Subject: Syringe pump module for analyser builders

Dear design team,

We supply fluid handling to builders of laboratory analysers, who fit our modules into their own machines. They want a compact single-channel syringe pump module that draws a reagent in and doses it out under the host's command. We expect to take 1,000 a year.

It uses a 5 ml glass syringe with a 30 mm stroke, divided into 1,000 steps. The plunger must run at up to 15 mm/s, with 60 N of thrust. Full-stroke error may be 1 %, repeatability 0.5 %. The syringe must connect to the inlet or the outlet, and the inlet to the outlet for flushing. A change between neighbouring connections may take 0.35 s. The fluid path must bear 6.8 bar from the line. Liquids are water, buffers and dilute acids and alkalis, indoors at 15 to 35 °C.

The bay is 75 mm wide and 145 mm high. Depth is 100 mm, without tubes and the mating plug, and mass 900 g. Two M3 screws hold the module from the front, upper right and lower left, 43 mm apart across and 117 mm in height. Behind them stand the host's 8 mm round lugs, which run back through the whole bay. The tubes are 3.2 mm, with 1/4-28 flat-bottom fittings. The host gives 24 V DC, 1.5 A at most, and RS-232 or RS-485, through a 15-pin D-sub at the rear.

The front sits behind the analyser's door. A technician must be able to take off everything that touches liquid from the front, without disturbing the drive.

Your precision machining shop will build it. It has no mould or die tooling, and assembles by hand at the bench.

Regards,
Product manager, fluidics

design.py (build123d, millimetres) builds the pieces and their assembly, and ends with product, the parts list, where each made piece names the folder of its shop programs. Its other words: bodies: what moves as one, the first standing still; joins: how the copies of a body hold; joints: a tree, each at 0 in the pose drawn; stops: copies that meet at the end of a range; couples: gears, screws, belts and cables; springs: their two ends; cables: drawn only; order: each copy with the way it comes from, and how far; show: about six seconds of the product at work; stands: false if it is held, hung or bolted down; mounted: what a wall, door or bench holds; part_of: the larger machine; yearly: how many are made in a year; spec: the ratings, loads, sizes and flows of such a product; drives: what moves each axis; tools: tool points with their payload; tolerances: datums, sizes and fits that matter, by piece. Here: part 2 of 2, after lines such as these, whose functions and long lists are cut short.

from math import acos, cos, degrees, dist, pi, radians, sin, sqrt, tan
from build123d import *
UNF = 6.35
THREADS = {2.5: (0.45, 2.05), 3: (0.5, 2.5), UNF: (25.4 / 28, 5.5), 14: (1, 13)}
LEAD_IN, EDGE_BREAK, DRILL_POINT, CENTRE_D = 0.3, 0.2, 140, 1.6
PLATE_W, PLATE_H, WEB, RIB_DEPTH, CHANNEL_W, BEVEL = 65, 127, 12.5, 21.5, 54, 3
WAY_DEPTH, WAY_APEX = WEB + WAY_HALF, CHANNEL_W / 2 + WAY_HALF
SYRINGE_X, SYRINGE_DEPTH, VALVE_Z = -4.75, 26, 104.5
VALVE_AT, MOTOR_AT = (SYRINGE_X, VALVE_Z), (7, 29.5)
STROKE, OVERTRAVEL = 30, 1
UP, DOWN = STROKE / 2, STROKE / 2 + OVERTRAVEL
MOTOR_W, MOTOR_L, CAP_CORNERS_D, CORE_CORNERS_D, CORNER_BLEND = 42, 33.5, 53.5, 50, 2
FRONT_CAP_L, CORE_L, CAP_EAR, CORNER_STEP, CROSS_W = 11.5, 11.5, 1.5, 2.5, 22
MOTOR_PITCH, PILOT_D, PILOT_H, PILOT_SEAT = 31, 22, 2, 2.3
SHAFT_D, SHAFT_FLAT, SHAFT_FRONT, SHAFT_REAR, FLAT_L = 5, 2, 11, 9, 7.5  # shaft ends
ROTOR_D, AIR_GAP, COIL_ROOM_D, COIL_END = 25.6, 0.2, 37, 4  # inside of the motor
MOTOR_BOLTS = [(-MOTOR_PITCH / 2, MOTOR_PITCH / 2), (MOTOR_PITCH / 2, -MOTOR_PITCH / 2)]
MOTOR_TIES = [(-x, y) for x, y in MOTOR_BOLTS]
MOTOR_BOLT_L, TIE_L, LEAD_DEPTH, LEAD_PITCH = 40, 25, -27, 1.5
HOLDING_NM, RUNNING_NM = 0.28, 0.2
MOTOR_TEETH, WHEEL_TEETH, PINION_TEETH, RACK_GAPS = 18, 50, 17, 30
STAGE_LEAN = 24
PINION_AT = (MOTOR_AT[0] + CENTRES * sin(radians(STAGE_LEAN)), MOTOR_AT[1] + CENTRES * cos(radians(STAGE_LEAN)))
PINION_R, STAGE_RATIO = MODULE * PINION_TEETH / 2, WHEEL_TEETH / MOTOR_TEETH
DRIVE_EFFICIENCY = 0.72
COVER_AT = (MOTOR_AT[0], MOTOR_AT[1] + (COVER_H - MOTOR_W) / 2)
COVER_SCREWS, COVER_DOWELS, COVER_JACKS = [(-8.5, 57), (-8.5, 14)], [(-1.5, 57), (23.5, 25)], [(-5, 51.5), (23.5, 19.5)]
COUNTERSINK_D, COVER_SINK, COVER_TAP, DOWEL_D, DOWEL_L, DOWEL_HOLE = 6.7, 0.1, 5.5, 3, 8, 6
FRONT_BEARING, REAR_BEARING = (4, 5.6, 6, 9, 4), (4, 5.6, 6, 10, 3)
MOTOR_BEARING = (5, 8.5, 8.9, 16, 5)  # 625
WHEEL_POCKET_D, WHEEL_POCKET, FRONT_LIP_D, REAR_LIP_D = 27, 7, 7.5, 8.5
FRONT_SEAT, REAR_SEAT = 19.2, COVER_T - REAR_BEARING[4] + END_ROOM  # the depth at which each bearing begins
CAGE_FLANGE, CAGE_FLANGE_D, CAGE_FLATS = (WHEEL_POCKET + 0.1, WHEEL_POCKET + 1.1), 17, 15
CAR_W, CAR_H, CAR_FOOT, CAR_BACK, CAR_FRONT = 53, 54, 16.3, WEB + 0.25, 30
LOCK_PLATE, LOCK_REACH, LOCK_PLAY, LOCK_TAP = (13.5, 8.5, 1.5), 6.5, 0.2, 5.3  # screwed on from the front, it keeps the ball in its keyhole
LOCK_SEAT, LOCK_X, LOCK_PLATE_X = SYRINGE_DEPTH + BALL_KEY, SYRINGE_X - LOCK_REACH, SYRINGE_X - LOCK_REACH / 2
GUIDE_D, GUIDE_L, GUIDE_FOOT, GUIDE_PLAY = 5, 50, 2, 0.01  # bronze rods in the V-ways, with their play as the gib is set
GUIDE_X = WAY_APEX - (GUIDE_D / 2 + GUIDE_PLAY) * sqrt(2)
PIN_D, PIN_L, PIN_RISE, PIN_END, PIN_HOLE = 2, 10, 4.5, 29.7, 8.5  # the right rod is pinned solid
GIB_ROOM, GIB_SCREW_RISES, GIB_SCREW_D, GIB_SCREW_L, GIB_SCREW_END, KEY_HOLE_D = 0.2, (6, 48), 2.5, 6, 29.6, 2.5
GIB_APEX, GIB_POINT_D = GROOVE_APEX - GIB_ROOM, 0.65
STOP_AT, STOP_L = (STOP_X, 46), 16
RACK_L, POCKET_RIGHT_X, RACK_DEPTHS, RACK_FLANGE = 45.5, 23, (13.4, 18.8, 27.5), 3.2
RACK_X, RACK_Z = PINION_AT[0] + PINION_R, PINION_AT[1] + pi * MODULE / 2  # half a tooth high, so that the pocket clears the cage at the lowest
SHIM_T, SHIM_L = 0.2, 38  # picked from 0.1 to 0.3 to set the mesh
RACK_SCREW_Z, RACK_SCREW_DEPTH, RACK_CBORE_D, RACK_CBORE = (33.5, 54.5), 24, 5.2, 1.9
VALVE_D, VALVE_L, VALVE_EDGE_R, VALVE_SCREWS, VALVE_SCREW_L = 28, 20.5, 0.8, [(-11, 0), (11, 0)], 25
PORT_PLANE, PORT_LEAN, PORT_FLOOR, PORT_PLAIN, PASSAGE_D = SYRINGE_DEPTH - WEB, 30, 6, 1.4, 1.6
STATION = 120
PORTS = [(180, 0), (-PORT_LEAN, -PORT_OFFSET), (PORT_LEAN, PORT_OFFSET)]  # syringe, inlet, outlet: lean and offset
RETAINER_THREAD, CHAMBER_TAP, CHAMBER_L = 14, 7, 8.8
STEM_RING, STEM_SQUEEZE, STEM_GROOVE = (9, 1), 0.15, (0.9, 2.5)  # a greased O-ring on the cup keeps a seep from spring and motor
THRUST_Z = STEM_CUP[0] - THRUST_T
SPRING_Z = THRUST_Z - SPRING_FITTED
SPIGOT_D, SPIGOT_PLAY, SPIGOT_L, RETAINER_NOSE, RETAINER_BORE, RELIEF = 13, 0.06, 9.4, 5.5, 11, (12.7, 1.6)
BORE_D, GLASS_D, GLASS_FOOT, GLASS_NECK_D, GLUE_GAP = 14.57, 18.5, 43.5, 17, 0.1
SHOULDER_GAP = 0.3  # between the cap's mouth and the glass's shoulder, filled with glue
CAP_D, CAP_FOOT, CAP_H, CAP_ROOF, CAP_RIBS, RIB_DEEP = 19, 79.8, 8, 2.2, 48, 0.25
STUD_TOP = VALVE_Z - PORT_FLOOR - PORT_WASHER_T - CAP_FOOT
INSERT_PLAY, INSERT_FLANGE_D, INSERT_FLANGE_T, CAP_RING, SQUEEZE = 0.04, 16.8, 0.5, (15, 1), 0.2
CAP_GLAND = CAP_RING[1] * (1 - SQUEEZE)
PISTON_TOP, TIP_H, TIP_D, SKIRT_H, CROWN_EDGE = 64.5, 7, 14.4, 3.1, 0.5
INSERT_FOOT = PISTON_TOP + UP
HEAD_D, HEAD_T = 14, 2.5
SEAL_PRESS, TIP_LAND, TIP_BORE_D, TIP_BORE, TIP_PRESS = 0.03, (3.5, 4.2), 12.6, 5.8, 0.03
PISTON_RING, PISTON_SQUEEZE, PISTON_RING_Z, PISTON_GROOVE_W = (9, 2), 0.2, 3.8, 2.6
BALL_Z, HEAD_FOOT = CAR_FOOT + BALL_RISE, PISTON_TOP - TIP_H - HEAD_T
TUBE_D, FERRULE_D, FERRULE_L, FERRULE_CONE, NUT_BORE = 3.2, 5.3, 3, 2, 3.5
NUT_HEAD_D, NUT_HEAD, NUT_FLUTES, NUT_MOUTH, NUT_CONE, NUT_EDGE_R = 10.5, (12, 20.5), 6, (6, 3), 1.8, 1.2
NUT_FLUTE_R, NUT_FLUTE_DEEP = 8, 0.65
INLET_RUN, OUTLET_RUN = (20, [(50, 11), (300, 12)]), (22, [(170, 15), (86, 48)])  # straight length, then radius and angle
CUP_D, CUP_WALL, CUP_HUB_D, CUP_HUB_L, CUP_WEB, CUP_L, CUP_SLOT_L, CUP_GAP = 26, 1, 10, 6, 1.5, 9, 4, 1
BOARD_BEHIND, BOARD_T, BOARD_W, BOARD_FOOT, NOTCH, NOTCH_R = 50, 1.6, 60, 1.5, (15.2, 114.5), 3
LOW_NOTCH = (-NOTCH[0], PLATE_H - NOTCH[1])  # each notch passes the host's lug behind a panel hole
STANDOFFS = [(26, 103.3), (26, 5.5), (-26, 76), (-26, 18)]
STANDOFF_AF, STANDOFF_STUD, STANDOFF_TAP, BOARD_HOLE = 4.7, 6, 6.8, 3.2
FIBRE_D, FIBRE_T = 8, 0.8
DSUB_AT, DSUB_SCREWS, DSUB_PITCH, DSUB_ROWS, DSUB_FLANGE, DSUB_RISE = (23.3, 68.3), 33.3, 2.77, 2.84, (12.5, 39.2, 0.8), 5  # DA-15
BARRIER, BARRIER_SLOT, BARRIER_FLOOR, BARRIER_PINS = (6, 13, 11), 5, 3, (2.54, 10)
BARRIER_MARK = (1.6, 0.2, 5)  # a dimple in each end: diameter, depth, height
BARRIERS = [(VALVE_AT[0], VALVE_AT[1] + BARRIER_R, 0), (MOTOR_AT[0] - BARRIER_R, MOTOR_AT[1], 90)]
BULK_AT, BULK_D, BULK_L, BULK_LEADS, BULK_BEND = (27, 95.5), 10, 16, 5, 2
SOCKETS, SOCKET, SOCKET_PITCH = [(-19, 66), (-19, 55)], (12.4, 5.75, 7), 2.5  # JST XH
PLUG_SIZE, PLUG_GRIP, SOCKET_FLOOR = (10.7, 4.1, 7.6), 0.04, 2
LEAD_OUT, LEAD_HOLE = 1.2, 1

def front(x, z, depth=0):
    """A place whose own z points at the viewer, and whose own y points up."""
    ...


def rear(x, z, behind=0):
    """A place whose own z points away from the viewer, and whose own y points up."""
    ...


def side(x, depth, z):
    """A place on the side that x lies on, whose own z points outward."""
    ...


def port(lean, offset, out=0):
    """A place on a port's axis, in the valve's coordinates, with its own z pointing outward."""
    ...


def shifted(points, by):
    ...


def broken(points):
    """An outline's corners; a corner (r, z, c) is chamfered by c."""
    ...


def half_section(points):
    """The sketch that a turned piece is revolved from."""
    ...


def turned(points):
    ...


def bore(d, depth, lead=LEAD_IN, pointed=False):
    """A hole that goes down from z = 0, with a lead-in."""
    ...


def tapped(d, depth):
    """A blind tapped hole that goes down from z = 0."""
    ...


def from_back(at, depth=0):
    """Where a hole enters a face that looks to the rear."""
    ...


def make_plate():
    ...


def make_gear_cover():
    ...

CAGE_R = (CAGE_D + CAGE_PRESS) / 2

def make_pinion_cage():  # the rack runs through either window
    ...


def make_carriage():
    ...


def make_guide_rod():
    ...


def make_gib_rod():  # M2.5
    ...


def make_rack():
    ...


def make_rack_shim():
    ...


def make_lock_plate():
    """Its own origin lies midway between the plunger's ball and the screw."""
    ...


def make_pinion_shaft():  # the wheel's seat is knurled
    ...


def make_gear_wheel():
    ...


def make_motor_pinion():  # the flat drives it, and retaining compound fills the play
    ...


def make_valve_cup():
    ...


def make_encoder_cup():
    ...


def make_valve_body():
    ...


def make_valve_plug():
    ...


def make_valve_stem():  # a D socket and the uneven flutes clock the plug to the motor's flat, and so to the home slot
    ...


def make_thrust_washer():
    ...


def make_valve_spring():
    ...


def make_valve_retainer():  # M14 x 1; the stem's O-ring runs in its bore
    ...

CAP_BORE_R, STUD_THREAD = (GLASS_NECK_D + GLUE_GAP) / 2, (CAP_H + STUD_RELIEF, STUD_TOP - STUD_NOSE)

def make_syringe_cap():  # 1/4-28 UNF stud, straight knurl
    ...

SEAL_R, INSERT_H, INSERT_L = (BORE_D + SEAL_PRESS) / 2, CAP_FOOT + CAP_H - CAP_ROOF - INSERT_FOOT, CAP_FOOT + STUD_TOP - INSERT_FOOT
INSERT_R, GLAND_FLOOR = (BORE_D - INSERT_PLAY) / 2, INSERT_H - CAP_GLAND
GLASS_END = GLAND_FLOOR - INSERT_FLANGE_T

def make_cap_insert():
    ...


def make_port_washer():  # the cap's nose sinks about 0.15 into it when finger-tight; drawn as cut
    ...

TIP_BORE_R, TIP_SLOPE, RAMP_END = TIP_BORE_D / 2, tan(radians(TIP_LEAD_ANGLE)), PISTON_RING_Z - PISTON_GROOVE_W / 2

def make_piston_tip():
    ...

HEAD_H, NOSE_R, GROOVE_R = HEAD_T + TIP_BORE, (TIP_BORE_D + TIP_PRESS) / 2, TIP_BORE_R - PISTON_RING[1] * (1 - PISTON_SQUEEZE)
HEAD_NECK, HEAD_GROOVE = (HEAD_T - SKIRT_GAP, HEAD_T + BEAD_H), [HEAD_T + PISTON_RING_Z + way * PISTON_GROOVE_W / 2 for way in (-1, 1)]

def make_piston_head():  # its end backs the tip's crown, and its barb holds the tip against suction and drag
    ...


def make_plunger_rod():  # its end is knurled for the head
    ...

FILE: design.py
DSUB_PINS = [(DSUB_ROWS / 2, (i - 3.5) * DSUB_PITCH) for i in range(8)] + [(-DSUB_ROWS / 2, (i - 3) * DSUB_PITCH) for i in range(7)]
DSUB_HOLES = [(0, -DSUB_SCREWS / 2), (0, DSUB_SCREWS / 2)]
BARRIER_LEADS = [(a * BARRIER_PINS[0] / 2, b * BARRIER_PINS[1] / 2) for a in (-1, 1) for b in (-1, 1)]
SOCKET_PINS = [((i - 1.5) * SOCKET_PITCH, 0) for i in range(4)]
BULK_PINS = [(0, -BULK_LEADS / 2), (0, BULK_LEADS / 2)]
BOARD_OUTLINE = [(LOW_NOTCH[0], BOARD_FOOT), (BOARD_W / 2, BOARD_FOOT), (BOARD_W / 2, NOTCH[1]), NOTCH,
                 (NOTCH[0], PLATE_H), (-BOARD_W / 2, PLATE_H), (-BOARD_W / 2, LOW_NOTCH[1]), LOW_NOTCH]


def from_rear(points):
    return [(-x, y) for x, y in points]


def make_board():
    """Its top, which carries most parts, faces the rear."""
    barriers = [at for x, z, turn in BARRIERS for at in shifted([(b, a) if turn else (a, b) for a, b in BARRIER_LEADS], (x, z))]
    holes = {BOARD_HOLE: STANDOFFS + shifted(DSUB_HOLES, DSUB_AT), LEAD_HOLE: shifted(DSUB_PINS, DSUB_AT) + shifted(BULK_PINS, BULK_AT),
             0.8: barriers, 0.95: [pin for at in SOCKETS for pin in shifted(SOCKET_PINS, at)]}
    with BuildPart() as board:
        with BuildSketch() as outline:
            Polygon(*from_rear(BOARD_OUTLINE)[::-1], align=None)
            fillet([outline.vertices().sort_by_distance((*at, 0))[0] for at in from_rear([NOTCH, LOW_NOTCH])], NOTCH_R)
            for d, places in holes.items():
                with Locations(*from_rear(places)):
                    Circle(d / 2, mode=Mode.SUBTRACT)
        extrude(amount=BOARD_T)
    return board.part


# Bought parts

def motor_square(corners_d):
    """A square whose corners are turned round."""
    with BuildSketch() as square:
        Rectangle(MOTOR_W, MOTOR_W)
        Circle(corners_d / 2, mode=Mode.INTERSECT)
        fillet(square.vertices(), CORNER_BLEND)
    return square.sketch


def cap_ears():
    """The corners of an end cap, which reach over the core."""
    with BuildSketch() as ears:
        add(motor_square(CAP_CORNERS_D))
        Circle(CORE_CORNERS_D / 2, mode=Mode.SUBTRACT)
    return ears.sketch


CORE_END, FRONT_BEARING_Z, REAR_BEARING_Z = -FRONT_CAP_L - CORE_L, -5.5, 1 - MOTOR_L


def make_motor_front_cap():
    with BuildPart() as cap:
        extrude(motor_square(CAP_CORNERS_D), FRONT_CAP_L, (0, 0, -1))
        extrude(cap_ears(), FRONT_CAP_L + CAP_EAR, (0, 0, -1))
        add(turned([(0, 0), (PILOT_D / 2, 0), (PILOT_D / 2, PILOT_H, LEAD_IN), (0, PILOT_H)]))
        add(from_back((0, 0), -FRONT_CAP_L) * bore(COIL_ROOM_D, COIL_END + 0.5, 0), mode=Mode.SUBTRACT)
        add(from_back((0, 0), -FRONT_CAP_L) * bore(MOTOR_BEARING[3], FRONT_CAP_L + FRONT_BEARING_Z + MOTOR_BEARING[4], 0), mode=Mode.SUBTRACT)
        Hole(5)
        with Locations(*MOTOR_BOLTS):
            Hole(BOARD_HOLE / 2)
        with Locations(*MOTOR_TIES):
            Hole(1.5)
    return cap.part


def make_motor_stator():
    bore_r = ROTOR_D / 2 + AIR_GAP
    with BuildPart() as core:
        with BuildSketch(Plane.XY.offset(CORE_END)):
            add(motor_square(CORE_CORNERS_D))
            Circle(COIL_ROOM_D / 2, mode=Mode.SUBTRACT)
            with PolarLocations(bore_r + 3, 8):
                Rectangle(7, 3.5)
            Circle(bore_r + 1)
            Circle(bore_r, mode=Mode.SUBTRACT)
            with PolarLocations(bore_r, 8, 22.5):
                Rectangle(3, 2, mode=Mode.SUBTRACT)
            with Locations(*MOTOR_BOLTS, *MOTOR_TIES):
                Circle(BOARD_HOLE / 2, mode=Mode.SUBTRACT)
        extrude(amount=CORE_L)
    return core.part


def make_motor_winding():
    """Eight coils round the stator's poles, with the ring that links them"""
    inner = ROTOR_D / 2 + AIR_GAP + 1.2
    with BuildPart() as winding:
        with PolarLocations(inner + 1.7, 8):
            with Locations((0, 0, CORE_END + CORE_L / 2)):
                Box(3.4, 8.5, CORE_L + 2 * COIL_END - 1)
                Box(3.4, 3.5, CORE_L, mode=Mode.SUBTRACT)
        add(turned([(inner, CORE_END - COIL_END), (inner + 3, CORE_END - COIL_END), (inner + 3, CORE_END - COIL_END + 1), (inner, CORE_END - COIL_END + 1)]))
    return winding.part


def make_motor_rear_cap():
    with BuildPart() as cap:
        extrude(Pos(0, 0, CORE_END) * motor_square(CAP_CORNERS_D), MOTOR_L + CORE_END, (0, 0, -1))
        extrude(Pos(0, 0, CORE_END) * cap_ears(), CAP_EAR, (0, 0, 1))
        with BuildSketch(Plane.XY.offset(-MOTOR_L)):
            with GridLocations(MOTOR_W, MOTOR_W, 2, 2):
                RectangleRounded(MOTOR_W - CROSS_W, MOTOR_W - CROSS_W, 4)
        extrude(amount=CORNER_STEP, mode=Mode.SUBTRACT)
        with Locations((0, -MOTOR_W / 2, LEAD_DEPTH)):  # outlet for the leads
            Box(9, 3, 4)
        with Locations((0, 0, CORE_END)):
            add(bore(COIL_ROOM_D, COIL_END + 0.5, 0), mode=Mode.SUBTRACT)
            add(bore(MOTOR_BEARING[3], CORE_END - REAR_BEARING_Z, 0), mode=Mode.SUBTRACT)
        Hole(5)
        with Locations(*MOTOR_BOLTS, *MOTOR_TIES):
            Hole(BOARD_HOLE / 2)
    return cap.part


def make_motor_rotor():
    """Each end has one flat, on +x"""
    end, inner = -MOTOR_L - SHAFT_REAR, REAR_BEARING_Z + MOTOR_BEARING[4]
    with BuildPart() as rotor:
        revolve(half_section([(0, end), (SHAFT_D / 2, end, LEAD_IN), (SHAFT_D / 2, inner), (3.5, inner), (3.5, CORE_END), (ROTOR_D / 2, CORE_END),
                              (ROTOR_D / 2, -FRONT_CAP_L), (3.5, -FRONT_CAP_L), (3.5, FRONT_BEARING_Z), (SHAFT_D / 2, FRONT_BEARING_Z),
                              (SHAFT_D / 2, SHAFT_FRONT, LEAD_IN), (0, SHAFT_FRONT)]), Axis.Z)
        with Locations(*[(SHAFT_D + SHAFT_FLAT, 0, z) for z in (SHAFT_FRONT, end)]):
            Box(2 * SHAFT_D, SHAFT_D, 2 * FLAT_L, mode=Mode.SUBTRACT)
    return rotor.part


def make_inner_ring(bearing):
    d, shoulder, _, _, width = bearing
    return turned([(d / 2, 0), (shoulder / 2, 0), (shoulder / 2, width), (d / 2, width)])


def make_outer_ring(bearing):
    _, _, inside, d, width = bearing
    return turned([(inside / 2, 0), (d / 2, 0, LEAD_IN), (d / 2, width, LEAD_IN), (inside / 2, width)])


def shank(d, length):
    return [(0, -length), (d / 2, -length, 0.12 * d), (d / 2, 0)]


def make_pan_screw(d, length):
    """ISO 7045"""
    r, k = {2.5: 2.5, 3: 2.8}[d], {2.5: 2.1, 3: 2.4}[d]
    with BuildPart() as screw:
        with BuildSketch(Plane.XZ):
            with BuildLine():
                Polyline((0, k), *broken(shank(d, length)), (r, 0), (r, 0.45 * k))
                ThreePointArc((r, 0.45 * k), (0.85 * r, 0.78 * k), (0.55 * r, k))
                Line((0.55 * r, k), (0, k))
            make_face()
        revolve(axis=Axis.Z)
        for turn in (0, 90):
            with BuildSketch(Plane.XZ.rotated((0, 0, turn))):
                Polygon((-0.55 * d, k + 0.1), (-0.15 * d, 0.3 * k), (0.15 * d, 0.3 * k), (0.55 * d, k + 0.1), align=None)
            extrude(amount=0.11 * d, both=True, mode=Mode.SUBTRACT)
    return screw.part


def socket_screw(profile, top, key, deep):
    with BuildPart() as screw:
        revolve(half_section(profile), Axis.Z)
        with BuildSketch(Plane.XY.offset(top)):
            RegularPolygon(key / 2, 6, major_radius=False)
        extrude(amount=-deep, mode=Mode.SUBTRACT)
    return screw.part


def make_stop_screw():
    """ISO 4762 M3"""
    return socket_screw([*shank(3, STOP_L), (2.75, 0), (2.75, 3, 0.25), (0, 3)], 3, 2.5, 1.6)


def make_cover_screw():
    """ISO 10642 M3 x 8"""
    return socket_screw([*shank(3, 8)[:2], (1.5, 1.5 - COUNTERSINK_D / 2), (COUNTERSINK_D / 2, 0), (0, 0)], 0, 2, 1.3)


def make_set_screw(d, length):
    """ISO 4026"""
    return socket_screw([*shank(d, length), (0, 0)], 0, d / 2, 0.39 * length)


def make_gib_screw():
    """ISO 4027"""
    r, point = GIB_SCREW_D / 2, GIB_POINT_D / 2
    return socket_screw([(0, -GIB_SCREW_L), (point, -GIB_SCREW_L), (r, r - point - GIB_SCREW_L), (r, 0), (0, 0)], 0, 1.3, 2)


def make_o_ring(bore_d, cord):
    with BuildPart() as ring:
        Torus((bore_d + cord) / 2, cord / 2)
    return ring.part


def make_dowel(d, length):
    """ISO 2338"""
    return turned([(0, 0), (d / 2, 0, d / 10), (d / 2, length, d / 10), (0, length)])


def make_fibre_washer():
    return turned([(BOARD_HOLE / 2, 0), (FIBRE_D / 2, 0), (FIBRE_D / 2, FIBRE_T), (BOARD_HOLE / 2, FIBRE_T)])


def make_standoff():
    with BuildPart() as standoff:
        with BuildSketch():
            RegularPolygon(STANDOFF_AF / 2, 6, major_radius=False)
        extrude(amount=BOARD_BEHIND)
        add(turned([*shank(3, STANDOFF_STUD), (0, 0)]))
        add(Pos(0, 0, BOARD_BEHIND) * tapped(3, STANDOFF_TAP), mode=Mode.SUBTRACT)
    return standoff.part


GLASS_L = INSERT_FOOT + GLASS_END - GLASS_FOOT


def make_barrel():  # the end in the cap is ground to a neck and lapped, and it alone bears, on the insert's flange
    shoulder = CAP_FOOT - SHOULDER_GAP - GLASS_FOOT
    return turned([(BORE_D / 2, 0, 0.4), (GLASS_D / 2, 0, 0.4), (GLASS_D / 2, shoulder), (GLASS_NECK_D / 2, shoulder),
                   (GLASS_NECK_D / 2, GLASS_L, EDGE_BREAK), (BORE_D / 2, GLASS_L, LEAD_IN)])


def make_ferrule():
    end = FERRULE_L + FERRULE_CONE
    return turned([(TUBE_D / 2, 0), (FERRULE_D / 2, 0, EDGE_BREAK), (FERRULE_D / 2, FERRULE_L), (NUT_BORE / 2, end), (TUBE_D / 2, end)])


def make_tube_nut():
    (low, high), (mouth, deep) = NUT_HEAD, NUT_MOUTH
    with BuildPart() as nut:
        revolve(half_section([(FERRULE_D / 2, FERRULE_L), (UNF / 2, FERRULE_L, 0.3), (UNF / 2, low), (NUT_HEAD_D / 2, low + NUT_CONE), (NUT_HEAD_D / 2, high),
                              (mouth / 2, high, 0.3), (mouth / 2, high - deep), (NUT_BORE / 2, high - deep), (NUT_BORE / 2, FERRULE_L + FERRULE_CONE)]), Axis.Z)
        fillet(nut.edges().filter_by(GeomType.CIRCLE).group_by(SortBy.RADIUS)[-1], NUT_EDGE_R)
        with BuildSketch(Plane.XY.offset(low)):
            with PolarLocations(NUT_HEAD_D / 2 + NUT_FLUTE_R - NUT_FLUTE_DEEP, NUT_FLUTES, 15):
                Circle(NUT_FLUTE_R)
        extrude(amount=high - low, mode=Mode.SUBTRACT)
    return nut.part


def tube_path(run, way):
    """A tube's centre line: straight out of its port, then curving to the side."""
    straight, arcs = run
    with BuildLine(Plane.XZ) as path:
        Line((0, 0), (0, straight))
        x, z, heading = 0, straight, 0
        for radius, angle in arcs:
            points = [(x + way * radius * (cos(radians(heading)) - cos(radians(heading + a))), z + radius * (sin(radians(heading + a)) - sin(radians(heading))))
                      for a in (0, angle / 2, angle)]
            ThreePointArc(*points)
            (x, z), heading = points[-1], heading + angle
    return path.wire()


def make_tube(run, way):
    with BuildPart() as tube:
        with BuildSketch():
            Circle(TUBE_D / 2)
            Circle(PASSAGE_D / 2, mode=Mode.SUBTRACT)
        sweep(path=tube_path(run, way))
    return tube.part


def d_shape(width, length):
    """The outline of a D-sub's shell, wide on -x."""
    narrow = length - 2 * width * tan(radians(10))
    with BuildSketch() as shape:
        Polygon((-width / 2, -length / 2), (width / 2, -narrow / 2), (width / 2, narrow / 2), (-width / 2, length / 2), align=None)
        fillet(shape.vertices(), 2.4)
    return shape.sketch


def make_dsub_shell():
    width, length, thick = DSUB_FLANGE
    with BuildPart() as shell:
        with BuildSketch(Plane.XY.offset(DSUB_RISE)):
            RectangleRounded(width, length, 1)
        extrude(amount=thick)
        extrude(Pos(0, 0, 1) * d_shape(10.8, 28.4), DSUB_RISE - 1, (0, 0, 1))
        extrude(Pos(0, 0, DSUB_RISE) * d_shape(9.2, 27), thick + 5.9, (0, 0, 1))
        with Locations(*DSUB_HOLES):
            Cylinder(2.4, DSUB_RISE, align=(Align.CENTER, Align.CENTER, Align.MIN))
            Hole(1.5)
        extrude(d_shape(8.4, 26.2), 3 * DSUB_RISE, (0, 0, 1), mode=Mode.SUBTRACT)
    return shell.part


def make_dsub_insert():
    with BuildPart() as insert:
        extrude(d_shape(8.4, 26.2), DSUB_RISE + DSUB_FLANGE[2], (0, 0, 1))
        with Locations(*from_rear(DSUB_PINS)):
            Hole(0.5)
    return insert.part


def make_dsub_pin():  # with its solder cone
    return turned([(0, -BOARD_T - LEAD_OUT), (0.3, -BOARD_T - LEAD_OUT), (0.8, -BOARD_T), (0.5, -BOARD_T), (0.5, DSUB_RISE + 6, 0.3), (0, DSUB_RISE + 6)])


def leads(places, d):
    """Wire ends that go down through the board."""
    with BuildPart() as ends:
        with Locations(*places):
            Cylinder(d / 2, BOARD_T + LEAD_OUT, align=(Align.CENTER, Align.CENTER, Align.MAX))
    return ends.part


def make_light_barrier():
    with BuildPart() as barrier:
        Box(*BARRIER, align=(Align.CENTER, Align.CENTER, Align.MIN))
        chamfer(barrier.edges().filter_by(Axis.X).group_by(Axis.Z)[-1], 0.6)
        with Locations((0, 0, BARRIER_FLOOR)):
            Box(BARRIER[0], BARRIER_SLOT, BARRIER[2], align=(Align.CENTER, Align.CENTER, Align.MIN), mode=Mode.SUBTRACT)
        d, deep, height = BARRIER_MARK
        with Locations(*[Pos(0, way * BARRIER[1] / 2, height) * Rot(-90 * way, 0, 0) for way in (1, -1)]):
            add(bore(d, deep, 0), mode=Mode.SUBTRACT)
        add(leads(BARRIER_LEADS, 0.7))
    return barrier.part


def make_bulk_capacitor():
    """It lies on the board, toward -x of its leads."""
    r = BULK_D / 2
    with BuildPart() as capacitor:
        add(Pos(-BULK_BEND, 0, r) * Rot(0, -90, 0) * turned([(0, 0), (r, 0, 0.5), (r, 1.5), (r - 0.4, 2.2), (r, 2.9), (r, BULK_L, 0.5), (0, BULK_L)]))
        for _, y in BULK_PINS:
            with BuildLine(Plane.XZ.offset(-y)):
                FilletPolyline((0, -BOARD_T - LEAD_OUT), (0, r), (-BULK_BEND - 1, r), radius=1)
            with BuildSketch(Plane.XY.offset(-BOARD_T - LEAD_OUT)):
                with Locations((0, y)):
                    Circle(0.4)
            sweep()
    return capacitor.part


def motor_plug_outline(grip=0.0):
    """With two ribs that key it."""
    with BuildSketch() as outline:
        Rectangle(PLUG_SIZE[0] + grip, PLUG_SIZE[1] + grip)
        with GridLocations(3 * SOCKET_PITCH, 0, 2, 1):
            with Locations((0, PLUG_SIZE[1] / 2)):
                Rectangle(1, SOCKET[1] - PLUG_SIZE[1])
    return outline.sketch


def make_motor_socket():
    with BuildPart() as socket:
        Box(*SOCKET, align=(Align.CENTER, Align.CENTER, Align.MIN))
        extrude(Pos(0, 0, SOCKET_FLOOR) * motor_plug_outline(), SOCKET[2], (0, 0, 1), mode=Mode.SUBTRACT)
        add(leads(SOCKET_PINS, 0.85))
    return socket.part


def make_motor_plug():
    with BuildPart() as plug:
        extrude(motor_plug_outline(PLUG_GRIP), PLUG_SIZE[2], (0, 0, 1))
        chamfer(plug.faces().sort_by(Axis.Z)[0].edges(), EDGE_BREAK)
    return plug.part


# Places in the product
VALVE = front(*VALVE_AT, WEB)
MOTORS = [front(*VALVE_AT), front(*MOTOR_AT) * Rot(0, 0, 180)]  # both with their leads toward the middle
MESH_TURN = 90 - STAGE_LEAN  # the line of centres, from +x
ROTORS = [MOTORS[0], front(*MOTOR_AT) * Rot(0, 0, MESH_TURN + 180)]
CUPS = [rotor * Pos(0, 0, -MOTOR_L - CUP_GAP) * Rot(0, 180, 0) for rotor in ROTORS]
SHAFT = front(*PINION_AT)
DSUB = rear(*DSUB_AT, BOARD_BEHIND + BOARD_T)
FITTINGS = [VALVE * port(*at, PORT_FLOOR) for at in PORTS[1:]]
BOARD_SEATS = [rear(*at, BOARD_BEHIND + BOARD_T) for at in STANDOFFS]
DSUB_SEATS = [front(*at, -BOARD_BEHIND) for at in shifted(DSUB_HOLES, DSUB_AT)]
PLUGS = [front(*at, SOCKET_FLOOR - BOARD_BEHIND) for at in SOCKETS]


def on_syringe(z):
    return Pos(SYRINGE_X, -SYRINGE_DEPTH, z)


def motor_lead(motor, i):
    """One of a motor's four wires, from its outlet to its plug."""
    outlet = MOTORS[motor] * Pos((i - 1.5) * LEAD_PITCH * (-1) ** motor, -MOTOR_W / 2 - 1.5, LEAD_DEPTH)
    plug = PLUGS[motor] * Pos(*SOCKET_PINS[i], PLUG_SIZE[2])
    return [["frame", list(outlet.position), [0, 0, -(-1) ** motor]], ["frame", list(plug.position), [0, 1, 0]]]


def in_tube(index, run, way):
    """A point in a tube's bore, just inside its free end."""
    return list((FITTINGS[index] * Pos(tube_path(run, way) @ 0.99)).position)


if __name__ == "__main__":
    gib_screw, dowel, rotor = make_gib_screw(), make_dowel(DOWEL_D, DOWEL_L), make_motor_rotor()
    front_cap, stator, winding, rear_cap = make_motor_front_cap(), make_motor_stator(), make_motor_winding(), make_motor_rear_cap()
    motor_bearing, tie, motor_bolt = make_outer_ring(MOTOR_BEARING), make_pan_screw(3, TIE_L), make_pan_screw(3, MOTOR_BOLT_L)
    motor_inner_ring = make_inner_ring(MOTOR_BEARING)
    rack_screw, valve_screw, board_screw = make_pan_screw(2.5, 5), make_pan_screw(3, VALVE_SCREW_L), make_pan_screw(3, 6)
    cover_screw, hub_screw, standoff, fibre_washer = make_cover_screw(), make_set_screw(2.5, 3), make_standoff(), make_fibre_washer()
    ferrule, tube_nut, barrier, socket, plug, dsub_pin = make_ferrule(), make_tube_nut(), make_light_barrier(), make_motor_socket(), make_motor_plug(), make_dsub_pin()
    assembly = Compound(children=[
        front(0, 0) * make_plate(),  # Plate-1
        front(0, CAR_FOOT, CAR_BACK) * make_carriage(),  # Carriage-1
        front(RACK_X, RACK_Z) * make_rack(),  # Rack-1
        Location(Plane((POCKET_RIGHT_X - SHIM_T, -RACK_DEPTHS[0], RACK_Z), x_dir=(0, 0, 1), z_dir=(1, 0, 0))) * make_rack_shim(),  # Rack shim-1
        *[side(CAR_W / 2 - RACK_CBORE, RACK_SCREW_DEPTH, z) * rack_screw for z in RACK_SCREW_Z],  # Rack screw
        Pos(GUIDE_X, -WAY_DEPTH, CAR_FOOT + GUIDE_FOOT) * make_guide_rod(),  # Guide rod-1
        side(PIN_END - PIN_L, WAY_DEPTH, CAR_FOOT + PIN_RISE) * make_dowel(PIN_D, PIN_L),  # Guide pin-1
        Pos(-GUIDE_X, -WAY_DEPTH, CAR_FOOT + GUIDE_FOOT) * make_gib_rod(),  # Gib rod-1
        *[side(-GIB_SCREW_END, WAY_DEPTH, CAR_FOOT + rise) * gib_screw for rise in GIB_SCREW_RISES],  # Gib screw
        front(LOCK_PLATE_X, BALL_Z, LOCK_SEAT) * make_lock_plate(),  # Lock plate-1
        front(LOCK_X, BALL_Z, LOCK_SEAT + LOCK_PLATE[2]) * board_screw,  # Plunger lock screw-1
        rear(*STOP_AT) * make_stop_screw(),  # Stop screw-1
        SHAFT * make_pinion_cage(),  # Pinion cage-1
        SHAFT * make_pinion_shaft(),  # Pinion shaft-1
        SHAFT * Rot(0, 0, MESH_TURN + 180 / WHEEL_TEETH) * make_gear_wheel(),  # Gear wheel-1
        SHAFT * Pos(0, 0, FRONT_SEAT) * make_inner_ring(FRONT_BEARING),  # Front bearing inner ring-1
        SHAFT * Pos(0, 0, FRONT_SEAT) * make_outer_ring(FRONT_BEARING),  # Front bearing outer ring-1
        SHAFT * Pos(0, 0, REAR_SEAT) * make_inner_ring(REAR_BEARING),  # Rear bearing inner ring-1
        SHAFT * Pos(0, 0, REAR_SEAT) * make_outer_ring(REAR_BEARING),  # Rear bearing outer ring-1
        front(*COVER_AT) * make_gear_cover(),  # Gear cover-1
        *[front(*at, LEAD_IN) * dowel for at in COVER_DOWELS],  # Cover dowel
        *[rear(*at, -COVER_SINK) * cover_screw for at in COVER_SCREWS],  # Cover screw
        *[at * front_cap for at in MOTORS],  # Motor front cap
        *[at * stator for at in MOTORS],  # Motor stator
        *[at * winding for at in MOTORS],  # Motor winding
        *[at * rear_cap for at in MOTORS],  # Motor rear cap
        ROTORS[0] * rotor,  # Valve motor rotor-1
        ROTORS[1] * rotor,  # Plunger motor rotor-1
        *[at * Pos(0, 0, z) * motor_bearing for at in MOTORS for z in (FRONT_BEARING_Z, REAR_BEARING_Z)],  # Motor bearing outer ring
        *[at * Pos(0, 0, z) * motor_inner_ring for at in MOTORS for z in (FRONT_BEARING_Z, REAR_BEARING_Z)],  # Motor bearing inner ring
        *[at * from_back(hole, CORNER_STEP - MOTOR_L) * tie for at in MOTORS for hole in MOTOR_TIES],  # Motor tie screw
        *[at * from_back(hole, CORNER_STEP - MOTOR_L) * motor_bolt for at in MOTORS for hole in MOTOR_BOLTS],  # Motor bolt
        ROTORS[1] * make_motor_pinion(),  # Motor pinion-1
        CUPS[0] * make_valve_cup(),  # Valve cup-1
        CUPS[1] * make_encoder_cup(),  # Encoder cup-1
        *[at * Pos(-SHAFT_FLAT - 3, 0, CUP_HUB_L / 2) * Rot(0, -90, 0) * hub_screw for at in CUPS],  # Hub screw
        VALVE * make_valve_body(),  # Valve body-1
        VALVE * make_valve_plug(),  # Valve plug-1
        VALVE * make_valve_stem(),  # Valve stem-1
        VALVE * Pos(0, 0, sum(STEM_GROOVE) / 2) * make_o_ring(*STEM_RING),  # Stem O-ring-1
        VALVE * Pos(0, 0, THRUST_Z) * make_thrust_washer(),  # Thrust washer-1
        VALVE * Pos(0, 0, SPRING_Z) * make_valve_spring(),  # Valve spring-1
        VALVE * make_valve_retainer(),  # Valve retainer-1
        *[VALVE * Pos(*at, VALVE_L) * valve_screw for at in VALVE_SCREWS],  # Valve screw
        on_syringe(CAP_FOOT + STUD_TOP) * make_port_washer(),  # Port washer-1
        on_syringe(CAP_FOOT) * make_syringe_cap(),  # Syringe cap-1
        on_syringe(INSERT_FOOT) * make_cap_insert(),  # Cap insert-1
        on_syringe(INSERT_FOOT + GLAND_FLOOR + CAP_GLAND / 2) * make_o_ring(*CAP_RING),  # Cap O-ring-1
        on_syringe(GLASS_FOOT) * make_barrel(),  # Barrel-1
        on_syringe(PISTON_TOP - TIP_H) * make_piston_tip(),  # Piston tip-1
        on_syringe(HEAD_FOOT) * make_piston_head(),  # Piston head-1
        on_syringe(HEAD_FOOT + HEAD_T + PISTON_RING_Z) * make_o_ring(*PISTON_RING),  # Piston O-ring-1
        on_syringe(BALL_Z) * make_plunger_rod(),  # Plunger rod-1
        *[at * ferrule for at in FITTINGS],  # Ferrule
        *[at * tube_nut for at in FITTINGS],  # Tube nut
        FITTINGS[0] * make_tube(INLET_RUN, -1),  # Inlet tube-1
        FITTINGS[1] * make_tube(OUTLET_RUN, 1),  # Outlet tube-1
        *[rear(*at) * standoff for at in STANDOFFS],  # Standoff
        rear(0, 0, BOARD_BEHIND) * make_board(),  # Board-1
        *[at * fibre_washer for at in BOARD_SEATS + DSUB_SEATS],  # Fibre washer
        *[at * Pos(0, 0, FIBRE_T) * board_screw for at in BOARD_SEATS + DSUB_SEATS],  # Board screw
        DSUB * make_dsub_shell(),  # D-sub shell-1
        DSUB * make_dsub_insert(),  # D-sub insert-1
        *[DSUB * Pos(*at) * dsub_pin for at in from_rear(DSUB_PINS)],  # D-sub pin
        *[front(x, z, -BOARD_BEHIND) * Rot(0, 0, turn) * barrier for x, z, turn in BARRIERS],  # Light barrier
        front(*BULK_AT, -BOARD_BEHIND) * make_bulk_capacitor(),  # Bulk capacitor-1
        *[front(*at, -BOARD_BEHIND) * socket for at in SOCKETS],  # Motor socket
        *[at * plug for at in PLUGS],  # Motor plug
    ])


def copies(name, *numbers):
    return [f"{name}-{n}" for n in numbers or (1,)]


def thread(male, d, start, end):
    return {"male": male, "d": d, "pitch": round(THREADS[d][0], 3), "from": list(start), "to": list(end)}


def motor_parts(n, rotor):
    """All that is bought as motor n."""
    return copies(rotor) + [f"Motor {part}-{n}" for part in ("front cap", "stator", "winding", "rear cap")] + [
        f"Motor {part}-{k}" for part in ("bearing outer ring", "bearing inner ring", "tie screw") for k in (2 * n - 1, 2 * n)]


def put(names, way, travel):
    return {"put": copies(names) if isinstance(names, str) else names, "from": list(way), "travel": travel}


def fitting_steps(n, tube):
    out = (FITTINGS[n - 1] * Pos(0, 0, 1)).position - FITTINGS[n - 1].position
    return [{"group": tube, "steps": [{"put": copies(tube)}, put(copies("Tube nut", n), -out, 25), put(copies("Ferrule", n), -out, 25)]},
            put([f"@{tube}"], out, 15)]


STEPPER = ("stepper motor 42BYGH34, NEMA 17, 1.8 deg, 0.8 A a phase on a 24 V chopper, 0.28 N m; double shaft 5, flats 4.5 x 7.5 in line, front end 11 +-0.2; "
           "ordered for bolting from behind: two tie screws, the other two holes 3.2 through")
REAR_BEARING_NAME = "ball bearing MR104, open, 4 x 10 x 3"
DSUB_NAME = "D-sub plug DA-15, straight, with M3 bushes, 3 A"
BLACK, BRIGHT, WHITE = "#2e2c2e anodised aluminium", "stainless steel", "#f4f4f8 plastic"
FORE, AFT, ABOVE, BELOW, RIGHT, LEFT = (0, -1, 0), (0, 1, 0), (0, 0, 1), (0, 0, -1), (1, 0, 0), (-1, 0, 0)
PLUNGER_FORCE = 1000 * STAGE_RATIO * DRIVE_EFFICIENCY / PINION_R  # newtons for each N m of the motor
INLET, OUTLET, CHAMBER = in_tube(0, INLET_RUN, -1), in_tube(1, OUTLET_RUN, 1), [SYRINGE_X, -SYRINGE_DEPTH, INSERT_FOOT - 2]
FLAT_WAY = (ROTORS[1] * Pos(1, 0, 0)).position - ROTORS[1].position

product = {
    "name": "OEM syringe pump module",
    "yearly": 1000,
    "pieces": {
        "Plate": {"folder": "plate", "material": "aluminium 6061-T6", "finish": "#3d3738 anodised aluminium"},
        "Carriage": {"folder": "carriage", "material": "aluminium 6061-T6", "finish": BLACK},
        "Gear cover": {"folder": "gear_cover", "material": "aluminium 6061-T6", "finish": BLACK},
        "Guide rod": {"folder": "guide_rod", "material": "phosphor bronze", "finish": "bronze"},
        "Gib rod": {"folder": "gib_rod", "material": "phosphor bronze", "finish": "bronze"},
        "Rack": {"folder": "rack", "material": "steel C45", "finish": "blackened steel"},
        "Rack shim": {"folder": "rack_shim", "material": "stainless steel 304", "finish": BRIGHT},
        "Lock plate": {"folder": "lock_plate", "material": "stainless steel 304", "finish": BRIGHT},
        "Pinion cage": {"folder": "pinion_cage", "material": "free-cutting steel 11SMnPb30", "finish": "blackened steel"},
        "Pinion shaft": {"folder": "pinion_shaft", "material": "alloy steel 42CrMo4", "finish": "blackened steel"},
        "Gear wheel": {"folder": "gear_wheel", "material": "phosphor bronze", "finish": "bronze"},
        "Motor pinion": {"folder": "motor_pinion", "material": "alloy steel 42CrMo4", "finish": "blackened steel"},
        "Valve cup": {"folder": "valve_cup", "material": "aluminium 6061-T6", "finish": BLACK},
        "Encoder cup": {"folder": "encoder_cup", "material": "aluminium 6061-T6", "finish": BLACK},
        "Valve body": {"folder": "valve_body", "material": "PPSU", "finish": "#e2e4f0 plastic", "threads": [
            thread(False, RETAINER_THREAD, (0, 0, 0), (0, 0, CHAMBER_TAP)),
            *[thread(False, UNF, port(*at, VALVE_D / 2).position, port(*at, PORT_FLOOR + PORT_PLAIN).position) for at in PORTS]]},

        "Valve plug": {"folder": "valve_plug", "material": "PTFE", "finish": WHITE},
        "Valve stem": {"folder": "valve_stem", "material": "stainless steel 303", "finish": BRIGHT},
        "Thrust washer": {"folder": "thrust_washer", "material": "PTFE", "finish": WHITE},
        "Valve spring": {"folder": "valve_spring", "material": "stainless steel 304", "finish": BRIGHT},
        "Valve retainer": {"folder": "valve_retainer", "material": "stainless steel 303", "finish": BRIGHT,
                           "threads": [thread(True, RETAINER_THREAD, (0, 0, RETAINER_NOSE), (0, 0, RELIEF[1]))]},
        "Syringe cap": {"folder": "syringe_cap", "material": "stainless steel 303", "finish": BRIGHT,
                        "threads": [thread(True, UNF, (0, 0, STUD_THREAD[1]), (0, 0, STUD_THREAD[0]))]},
        "Cap insert": {"folder": "cap_insert", "material": "PTFE", "finish": WHITE},
        "Port washer": {"folder": "port_washer", "material": "PTFE", "finish": WHITE},
        "Piston tip": {"folder": "piston_tip", "material": "PTFE", "finish": WHITE},
        "Piston head": {"folder": "piston_head", "material": "stainless steel 303", "finish": BRIGHT},
        "Plunger rod": {"folder": "plunger_rod", "material": "stainless steel 303", "finish": BRIGHT},
        "Board": {"folder": "board", "material": "FR4", "finish": "#12803f plastic"},
        "Barrel": {"bought": "borosilicate syringe glass 5 ml, precision bore 14.57 +-0.005", "material": "glass", "finish": "clear", "grams": 9},
        "Piston O-ring": {"bought": "ORING 9x2", "material": "rubber FKM"},
        "Stem O-ring": {"bought": "ORING 9x1", "material": "rubber FKM"},
        "Cap O-ring": {"bought": "ORING 15x1", "material": "rubber FKM"},
        "Tube nut": {"bought": "PEEK tube nut 1/4-28 for 3.2 tube", "material": "PEEK", "finish": "#dcc9a6 plastic", "grams": 0.9,
                     "threads": [thread(True, UNF, (0, 0, FERRULE_L), (0, 0, NUT_HEAD[0]))]},
        "Ferrule": {"bought": "ETFE ferrule for 3.2 tube", "material": "ETFE", "finish": WHITE, "grams": 0.2},
        "Inlet tube": {"bought": "FEP tube 3.2 x 1.6, inlet length", "material": "FEP", "finish": "#ccd2ea plastic", "grams": 1.2},
        "Outlet tube": {"bought": "FEP tube 3.2 x 1.6, outlet length", "material": "FEP", "finish": "#ccd2ea plastic", "grams": 1.8},
        "Motor front cap": {"bought": STEPPER, "material": "aluminium", "finish": "aluminium", "grams": 36,
                            "threads": [thread(False, 3, (*at, -FRONT_CAP_L), (*at, 0)) for at in MOTOR_TIES]},
        "Motor stator": {"bought": STEPPER, "material": "steel", "finish": "black paint", "grams": 62},
        "Motor winding": {"bought": STEPPER, "material": "copper", "finish": "copper", "grams": 20},
        "Motor rear cap": {"bought": STEPPER, "material": "aluminium", "finish": "aluminium", "grams": 28},
        "Valve motor rotor": {"bought": STEPPER, "material": "steel", "finish": "steel", "grams": 48},
        "Plunger motor rotor": {"bought": STEPPER, "material": "steel", "finish": "steel", "grams": 48},
        "Motor bearing outer ring": {"bought": STEPPER, "material": "steel", "finish": "steel", "grams": 3.3},
        "Motor bearing inner ring": {"bought": STEPPER, "material": "steel", "finish": "steel", "grams": 1.5},
        "Motor tie screw": {"bought": STEPPER, "material": "steel", "finish": "zinc steel", "grams": 1.5,
                            "threads": [thread(True, 3, (0, 0, 0), (0, 0, -TIE_L))]},
        "Front bearing inner ring": {"bought": "BEARING 684"},
        "Front bearing outer ring": {"bought": "BEARING 684"},
        "Rear bearing inner ring": {"bought": REAR_BEARING_NAME, "material": "steel", "finish": "steel", "grams": 0.3},
        "Rear bearing outer ring": {"bought": REAR_BEARING_NAME, "material": "steel", "finish": "steel", "grams": 0.7},
        "Motor bolt": {"bought": "pan head screw DIN 7985 M3 x 40", "material": "steel", "finish": "zinc steel", "grams": 2.2,
                       "threads": [thread(True, 3, (0, 0, 0), (0, 0, -MOTOR_BOLT_L))]},
        "Valve screw": {"bought": "ISO7045 M3x25", "finish": BRIGHT},
        "Rack screw": {"bought": "ISO7045 M2.5x5", "finish": BRIGHT},
        "Board screw": {"bought": "ISO7045 M3x6", "finish": BRIGHT},
        "Cover screw": {"bought": "ISO10642 M3x8"},
        "Stop screw": {"bought": "ISO4762 M3x16"},
        "Hub screw": {"bought": "ISO4026 M2.5x3", "finish": BRIGHT},
        "Gib screw": {"bought": "cone-point set screw DIN 914 M2.5 x 6", "material": "steel", "finish": "blackened steel", "grams": 0.15,
                      "threads": [thread(True, GIB_SCREW_D, (0, 0, 0), (0, 0, (GIB_SCREW_D - GIB_POINT_D) / 2 - GIB_SCREW_L))]},
        "Plunger lock screw": {"bought": "ISO7045 M3x6", "finish": BRIGHT},
        "Cover dowel": {"bought": "ISO2338 3x8"},
        "Guide pin": {"bought": "ISO2338 2x10"},
        "Standoff": {"bought": "aluminium hexagon standoff M3 x 50, male and female", "material": "aluminium", "finish": "aluminium", "grams": 2.6,
                     "threads": [thread(True, 3, (0, 0, 0), (0, 0, -STANDOFF_STUD)), thread(False, 3, (0, 0, BOARD_BEHIND), (0, 0, BOARD_BEHIND - STANDOFF_TAP))]},
        "Fibre washer": {"bought": "fibre washer 3.2 x 8 x 0.8", "material": "fibre", "finish": "#b82025 plastic", "grams": 0.05},
        "D-sub shell": {"bought": DSUB_NAME, "material": "steel", "finish": "zinc steel", "grams": 6,
                        "threads": [thread(False, 3, (*at, 0), (*at, DSUB_RISE + DSUB_FLANGE[2])) for at in DSUB_HOLES]},
        "D-sub insert": {"bought": DSUB_NAME, "material": "PBT", "finish": "black plastic", "grams": 1.7},
        "D-sub pin": {"bought": DSUB_NAME, "material": "brass", "finish": "zinc steel", "grams": 0.09},
        "Light barrier": {"bought": "slotted optical switch ITR9608, 5 V 17 mA", "material": "PC", "finish": "black plastic", "grams": 0.7},
        "Bulk capacitor": {"bought": "electrolytic capacitor 470 uF 35 V, 10 x 16", "material": "aluminium", "finish": "#25222b plastic", "grams": 2},
        "Motor socket": {"bought": "JST XH socket, 4 pins, 3 A", "material": "PA6", "finish": "white plastic", "grams": 0.5},
        "Motor plug": {"bought": "JST XH plug, 4 pins, 3 A", "material": "PA6", "finish": "white plastic", "grams": 0.4},
    },
    # The fits that hold the cage and make the piston's seal stay tight over their whole bands.
    "tolerances": {
        "Pinion cage": {"features": [{"at": [0, CAGE_R, (CAGE_FLANGE[1] + WEB) / 2], "size": "js7"}]},
        "Piston head": {"features": [{"at": [NOSE_R, 0, (HEAD_GROOVE[1] + HEAD_H - LEAD_IN) / 2], "size": "js7"}]},
        "Piston tip": {"features": [{"at": [TIP_BORE_R, 0, PISTON_RING_Z], "size": "js8"}, {"at": [SEAL_R, 0, sum(TIP_LAND) / 2], "size": "js8"}]},
    },
    "bodies": {
        "frame": ["Plate-1"],
        "carriage": ["Carriage-1", "Rack-1", "Rack shim-1", *copies("Rack screw", 1, 2), "Guide rod-1", "Guide pin-1", "Gib rod-1", *copies("Gib screw", 1, 2),
                     "Lock plate-1", "Plunger lock screw-1", "Plunger rod-1", "Piston head-1", "Piston O-ring-1", "Piston tip-1"],
        "pinion": ["Pinion shaft-1", "Gear wheel-1", "Front bearing inner ring-1", "Rear bearing inner ring-1"],
        "plunger rotor": ["Plunger motor rotor-1", *copies("Motor bearing inner ring", 3, 4), "Motor pinion-1", "Encoder cup-1", "Hub screw-2"],
        "valve rotor": ["Valve motor rotor-1", *copies("Motor bearing inner ring", 1, 2), "Valve cup-1", "Hub screw-1", "Valve stem-1", "Stem O-ring-1",
                        "Valve plug-1", "Thrust washer-1"],
    },
    "joins": [
        *[["Guide pin-1", other, "press"] for other in ("Carriage-1", "Guide rod-1")],
        *[[part, "Plate-1", "press"] for part in (*copies("Cover dowel", 1, 2), "Pinion cage-1")],
        *[[part, "Pinion shaft-1", "press"] for part in ("Gear wheel-1", "Front bearing inner ring-1", "Rear bearing inner ring-1")],
        ["Motor pinion-1", "Plunger motor rotor-1", "glue"],
        ["Plunger rod-1", "Piston head-1", "press"],
        ["Piston tip-1", "Piston head-1", "snap"],
        ["Cap insert-1", "Syringe cap-1", "press"],
        ["Port washer-1", "Valve body-1", "press"],
        ["Barrel-1", "Syringe cap-1", "glue"],
        # The nuts squeeze the ferrules shut on the tubes
        ["Ferrule-1", "Inlet tube-1", "crimp"],
        ["Ferrule-2", "Outlet tube-1", "crimp"],
        *[[part, "Board-1", "solder"] for part in (*copies("Light barrier", 1, 2), *copies("Motor socket", 1, 2), "Bulk capacitor-1", *copies("D-sub pin", *range(1, 16)))],
        *[[f"Motor plug-{n}", f"Motor socket-{n}", "press"] for n in (1, 2)],  # a friction lock that fingers pull apart
    ],
    "joints": [
        {"name": "plunger", "type": "slide", "on": "frame", "moves": "carriage", "at": [SYRINGE_X, -SYRINGE_DEPTH, BALL_Z], "axis": ABOVE, "range": [-DOWN, UP]},
        {"name": "valve", "type": "hinge", "on": "frame", "moves": "valve rotor", "at": [SYRINGE_X, -SYRINGE_DEPTH, VALVE_Z], "axis": FORE},
        {"name": "pinion", "type": "hinge", "on": "frame", "moves": "pinion", "at": [PINION_AT[0], -WHEEL_POCKET, PINION_AT[1]], "axis": FORE},
        {"name": "plunger motor", "type": "hinge", "on": "frame", "moves": "plunger rotor", "at": [MOTOR_AT[0], 0, MOTOR_AT[1]], "axis": FORE},
    ],
    "stops": [
        {"joint": "plunger", "at": UP, "between": ["Piston tip-1", "Cap insert-1"]},
        {"joint": "plunger", "at": -DOWN, "between": ["Carriage-1", "Stop screw-1"]},
    ],
    "springs": [{"copy": "Valve spring-1", "from": ["frame", [SYRINGE_X, -WEB - SPRING_Z, VALVE_Z]], "to": ["valve rotor", [SYRINGE_X, -WEB - THRUST_Z, VALVE_Z]]}],
    "couples": [
        {"follows": "pinion", "drive": "plunger", "ratio": degrees(1 / PINION_R), "between": ["Pinion shaft-1", "Rack-1"]},
        {"follows": "plunger motor", "drive": "pinion", "ratio": -STAGE_RATIO, "between": ["Motor pinion-1", "Gear wheel-1"]},
    ],
    # The plunger gets 94 N running and 132 N stalled; 60 N of work and 20 N of seal drag take 0.17 N m.
    # 60 N is 3.6 bar in this 5 ml syringe. The fluid path bears 6.8 bar, which only the smaller syringes reach; a line at 6.8 bar is held with 70 % of the current.
    # It homes by stalling at half current. It ends each fill 10 steps low and comes back, which takes up the 0.16 of play in gears, guide and ball.
    # The valve needs 0.1 N m (0.16 when dry), of which the stem's O-ring takes 0.02, and with its ramps turns 120 degrees in 280 ms.
    "drives": [
        {"joint": "plunger", "by": ["Motor stator-2", "Plunger motor rotor-1"], "rated": round(RUNNING_NM * PLUNGER_FORCE), "peak": round(HOLDING_NM * PLUNGER_FORCE), "speed": 15},
        {"joint": "valve", "by": ["Motor stator-1", "Valve motor rotor-1"], "rated": RUNNING_NM, "peak": HOLDING_NM, "speed": 480},
    ],
    "tools": [{"on": "Piston tip-1", "at": [SYRINGE_X, -SYRINGE_DEPTH, PISTON_TOP], "payload_kg": 6.1}],
    # Rails: 24 V, 1.5 A at most, from the host on D-sub pin 1 (return 9 and 10), through fuse F1 and diode D1 to both drivers;
    #   5 V, 0.15 A, from converter U1 to the logic and the light barriers.
    # Valve motor: driver U5, socket J2, the first four wires. Plunger motor: driver U6, socket J3, the other four. 0.8 A a phase, AWG 26.
    # The controller sets each driver's current over its serial pin, and reads its stall output.
    # The light barriers U9 (valve) and U10 (plunger) stand on the board and need no cable.
    # There is no brake, fan or stop button: the host cuts the 24 V.
    "cables": [{"d": 1.2, "finish": f"{colour} plastic", "through": motor_lead(motor, i)}
               for motor in (0, 1) for i, colour in enumerate(("black", "green", "red", "blue"))],
    # Screws in metal take a medium threadlocker; gears and V-ways are greased. The valve's screws get 0.15 N m (15 MPa under their heads), its fittings 0.3.
    # A sleeve presses each bearing on by its inner ring; the gear shaft then slides in, and turns freely as the carriage's rack runs onto it.
    # The gib's screws are run in until the carriage drags, and eased by 20 degrees.
    # The glass is bonded in a jig that holds it in line with the cap and presses its end on the insert's flange with 100 N until the glue has set.
    # The valve is run in wet for 200 turns, flushed, and tried for leaks from port to port at 6.8 bar.
    # For service, with valve, syringe and stop screw off, the carriage runs out of the top; board, motor and gear cover come off from behind.
    "order": [
        {"put": ["Plate-1"]},
        put(copies("Cover dowel", 1, 2), AFT, 12),
        put("Pinion cage", AFT, 26),
        {"group": "gear shaft", "steps": [
            {"put": ["Pinion shaft-1"]}, put("Gear wheel", AFT, 10), put(["Rear bearing inner ring-1", "Rear bearing outer ring-1"], AFT, 6),
            put(["Front bearing inner ring-1", "Front bearing outer ring-1"], FORE, 6)]},
        put(["@gear shaft"], AFT, 25),
        put("Gear cover", AFT, 8),
        put(copies("Cover screw", 1, 2), AFT, 12),
        {"group": "gib", "steps": [{"put": ["Gib rod-1"]}, put(copies("Gib screw", 1, 2), LEFT, 8)]},
        {"group": "carriage", "steps": [
            {"put": ["Carriage-1"]}, put("Rack shim", AFT, 18), put("Rack", AFT, 18), put(copies("Rack screw", 1, 2), RIGHT, 10),
            put("Guide pin", RIGHT, 12), put("Guide rod", RIGHT, 10), put(["@gib"], LEFT, 10)]},
        put(["@carriage"], ABOVE, 115),
        put("Stop screw", AFT, 20),
        {"group": "plunger motor", "steps": [
            {"put": motor_parts(2, "Plunger motor rotor")}, put("Motor pinion", FORE, 12), put("Encoder cup", AFT, 12), put(["Hub screw-2"], FLAT_WAY, 12)]},
        put(["@plunger motor"], AFT, 15),
        {"group": "valve motor", "steps": [{"put": motor_parts(1, "Valve motor rotor")}, put("Valve cup", AFT, 12), put(["Hub screw-1"], RIGHT, 12)]},
        put(["@valve motor"], AFT, 15),
        put(copies("Motor bolt", 1, 2, 3, 4), AFT, 45),
        put(copies("Standoff", 1, 2, 3, 4), AFT, 10),
        {"group": "board", "steps": [
            {"put": ["Board-1"]}, put(["D-sub shell-1", "D-sub insert-1", *copies("D-sub pin", *range(1, 16))], AFT, 8),
            put([*copies("Light barrier", 1, 2), *copies("Motor socket", 1, 2), "Bulk capacitor-1"], FORE, 8),
            put(copies("Fibre washer", 5, 6), FORE, 5), put(copies("Board screw", 5, 6), FORE, 10)]},
        put(["@board"], AFT, 15),
        put(copies("Fibre washer", 1, 2, 3, 4), AFT, 5),
        put(copies("Board screw", 1, 2, 3, 4), AFT, 10),
        {"put": copies("Motor plug", 1, 2), "path": [[0, -8, 0], [-30, 0, 0]]},
        {"group": "plunger", "steps": [{"put": ["Piston head-1"]}, put("Plunger rod", BELOW, 10), put("Piston O-ring", ABOVE, 6), put("Piston tip", ABOVE, 8)]},
        {"group": "syringe", "steps": [{"put": ["Syringe cap-1"]}, put("Cap O-ring", BELOW, 8), put("Cap insert", BELOW, 22), put("Barrel", BELOW, 10), put(["@plunger"], BELOW, 25)]},
        {"group": "stem", "steps": [{"put": ["Valve stem-1"]}, put("Stem O-ring", AFT, 10)]},
        {"group": "valve", "steps": [
            {"put": ["Valve body-1"]}, put("Valve plug", AFT, 20), put(["@stem"], AFT, 12), put("Thrust washer", AFT, 14), put("Valve spring", AFT, 14),
            put("Valve retainer", AFT, 14), put("Port washer", BELOW, 12), put(["@syringe"], BELOW, 10)]},
        put(["@valve"], FORE, 25),
        put(copies("Valve screw", 1, 2), FORE, 30),
        put("Lock plate", FORE, 10),
        put("Plunger lock screw", FORE, 15),
        *fitting_steps(1, "Inlet tube"),
        *fitting_steps(2, "Outlet tube"),
    ],
    "show": [
        {"move": {"plunger": -UP}, "seconds": 1.2, "steady": True},
        {"move": {"valve": STATION}, "seconds": 0.3},
        {"move": {"plunger": UP}, "seconds": 2.2, "steady": True},
        {"move": {"valve": -STATION}, "seconds": 0.6},
        {"move": {"valve": 0}, "seconds": 0.3},
        {"move": {"plunger": 0}, "seconds": 1.2, "steady": True},
    ],
    "stands": False,
    "mounted": ["Plate-1"],
    "part_of": "laboratory analyser",  # whose door must cover the front: the carriage comes within 5 mm of the valve
    "spec": {
        "size": [None, 100, None],
        "grams": 900,
        "volts": 24,
        "watts": 36,
        "work": [{"drive": "plunger motor", "by": "motor", "out": "plunger", "travel": STROKE, "newtons": 60, "rated": 1000 * RUNNING_NM}],
        "loads": [{"on": "Piston tip-1", "newtons": 60, "way": BELOW, "at": [SYRINGE_X, -SYRINGE_DEPTH, PISTON_TOP]}, {"in": "Valve body-1", "bar": 6.8}],
        "flows": [
            {"of": "water", "bar": 6.8, "in": INLET, "out": CHAMBER, "open": {"valve": 0}, "shut": {"valve": STATION}, "bore": 1.2},
            {"of": "water", "bar": 6.8, "in": CHAMBER, "out": OUTLET, "open": {"valve": STATION}, "shut": {"valve": 0}, "bore": 1.2},
            {"of": "water", "bar": 6.8, "in": INLET, "out": OUTLET, "open": {"valve": -STATION}, "shut": {"valve": 0}, "bore": 1.2},
        ],
    },
}
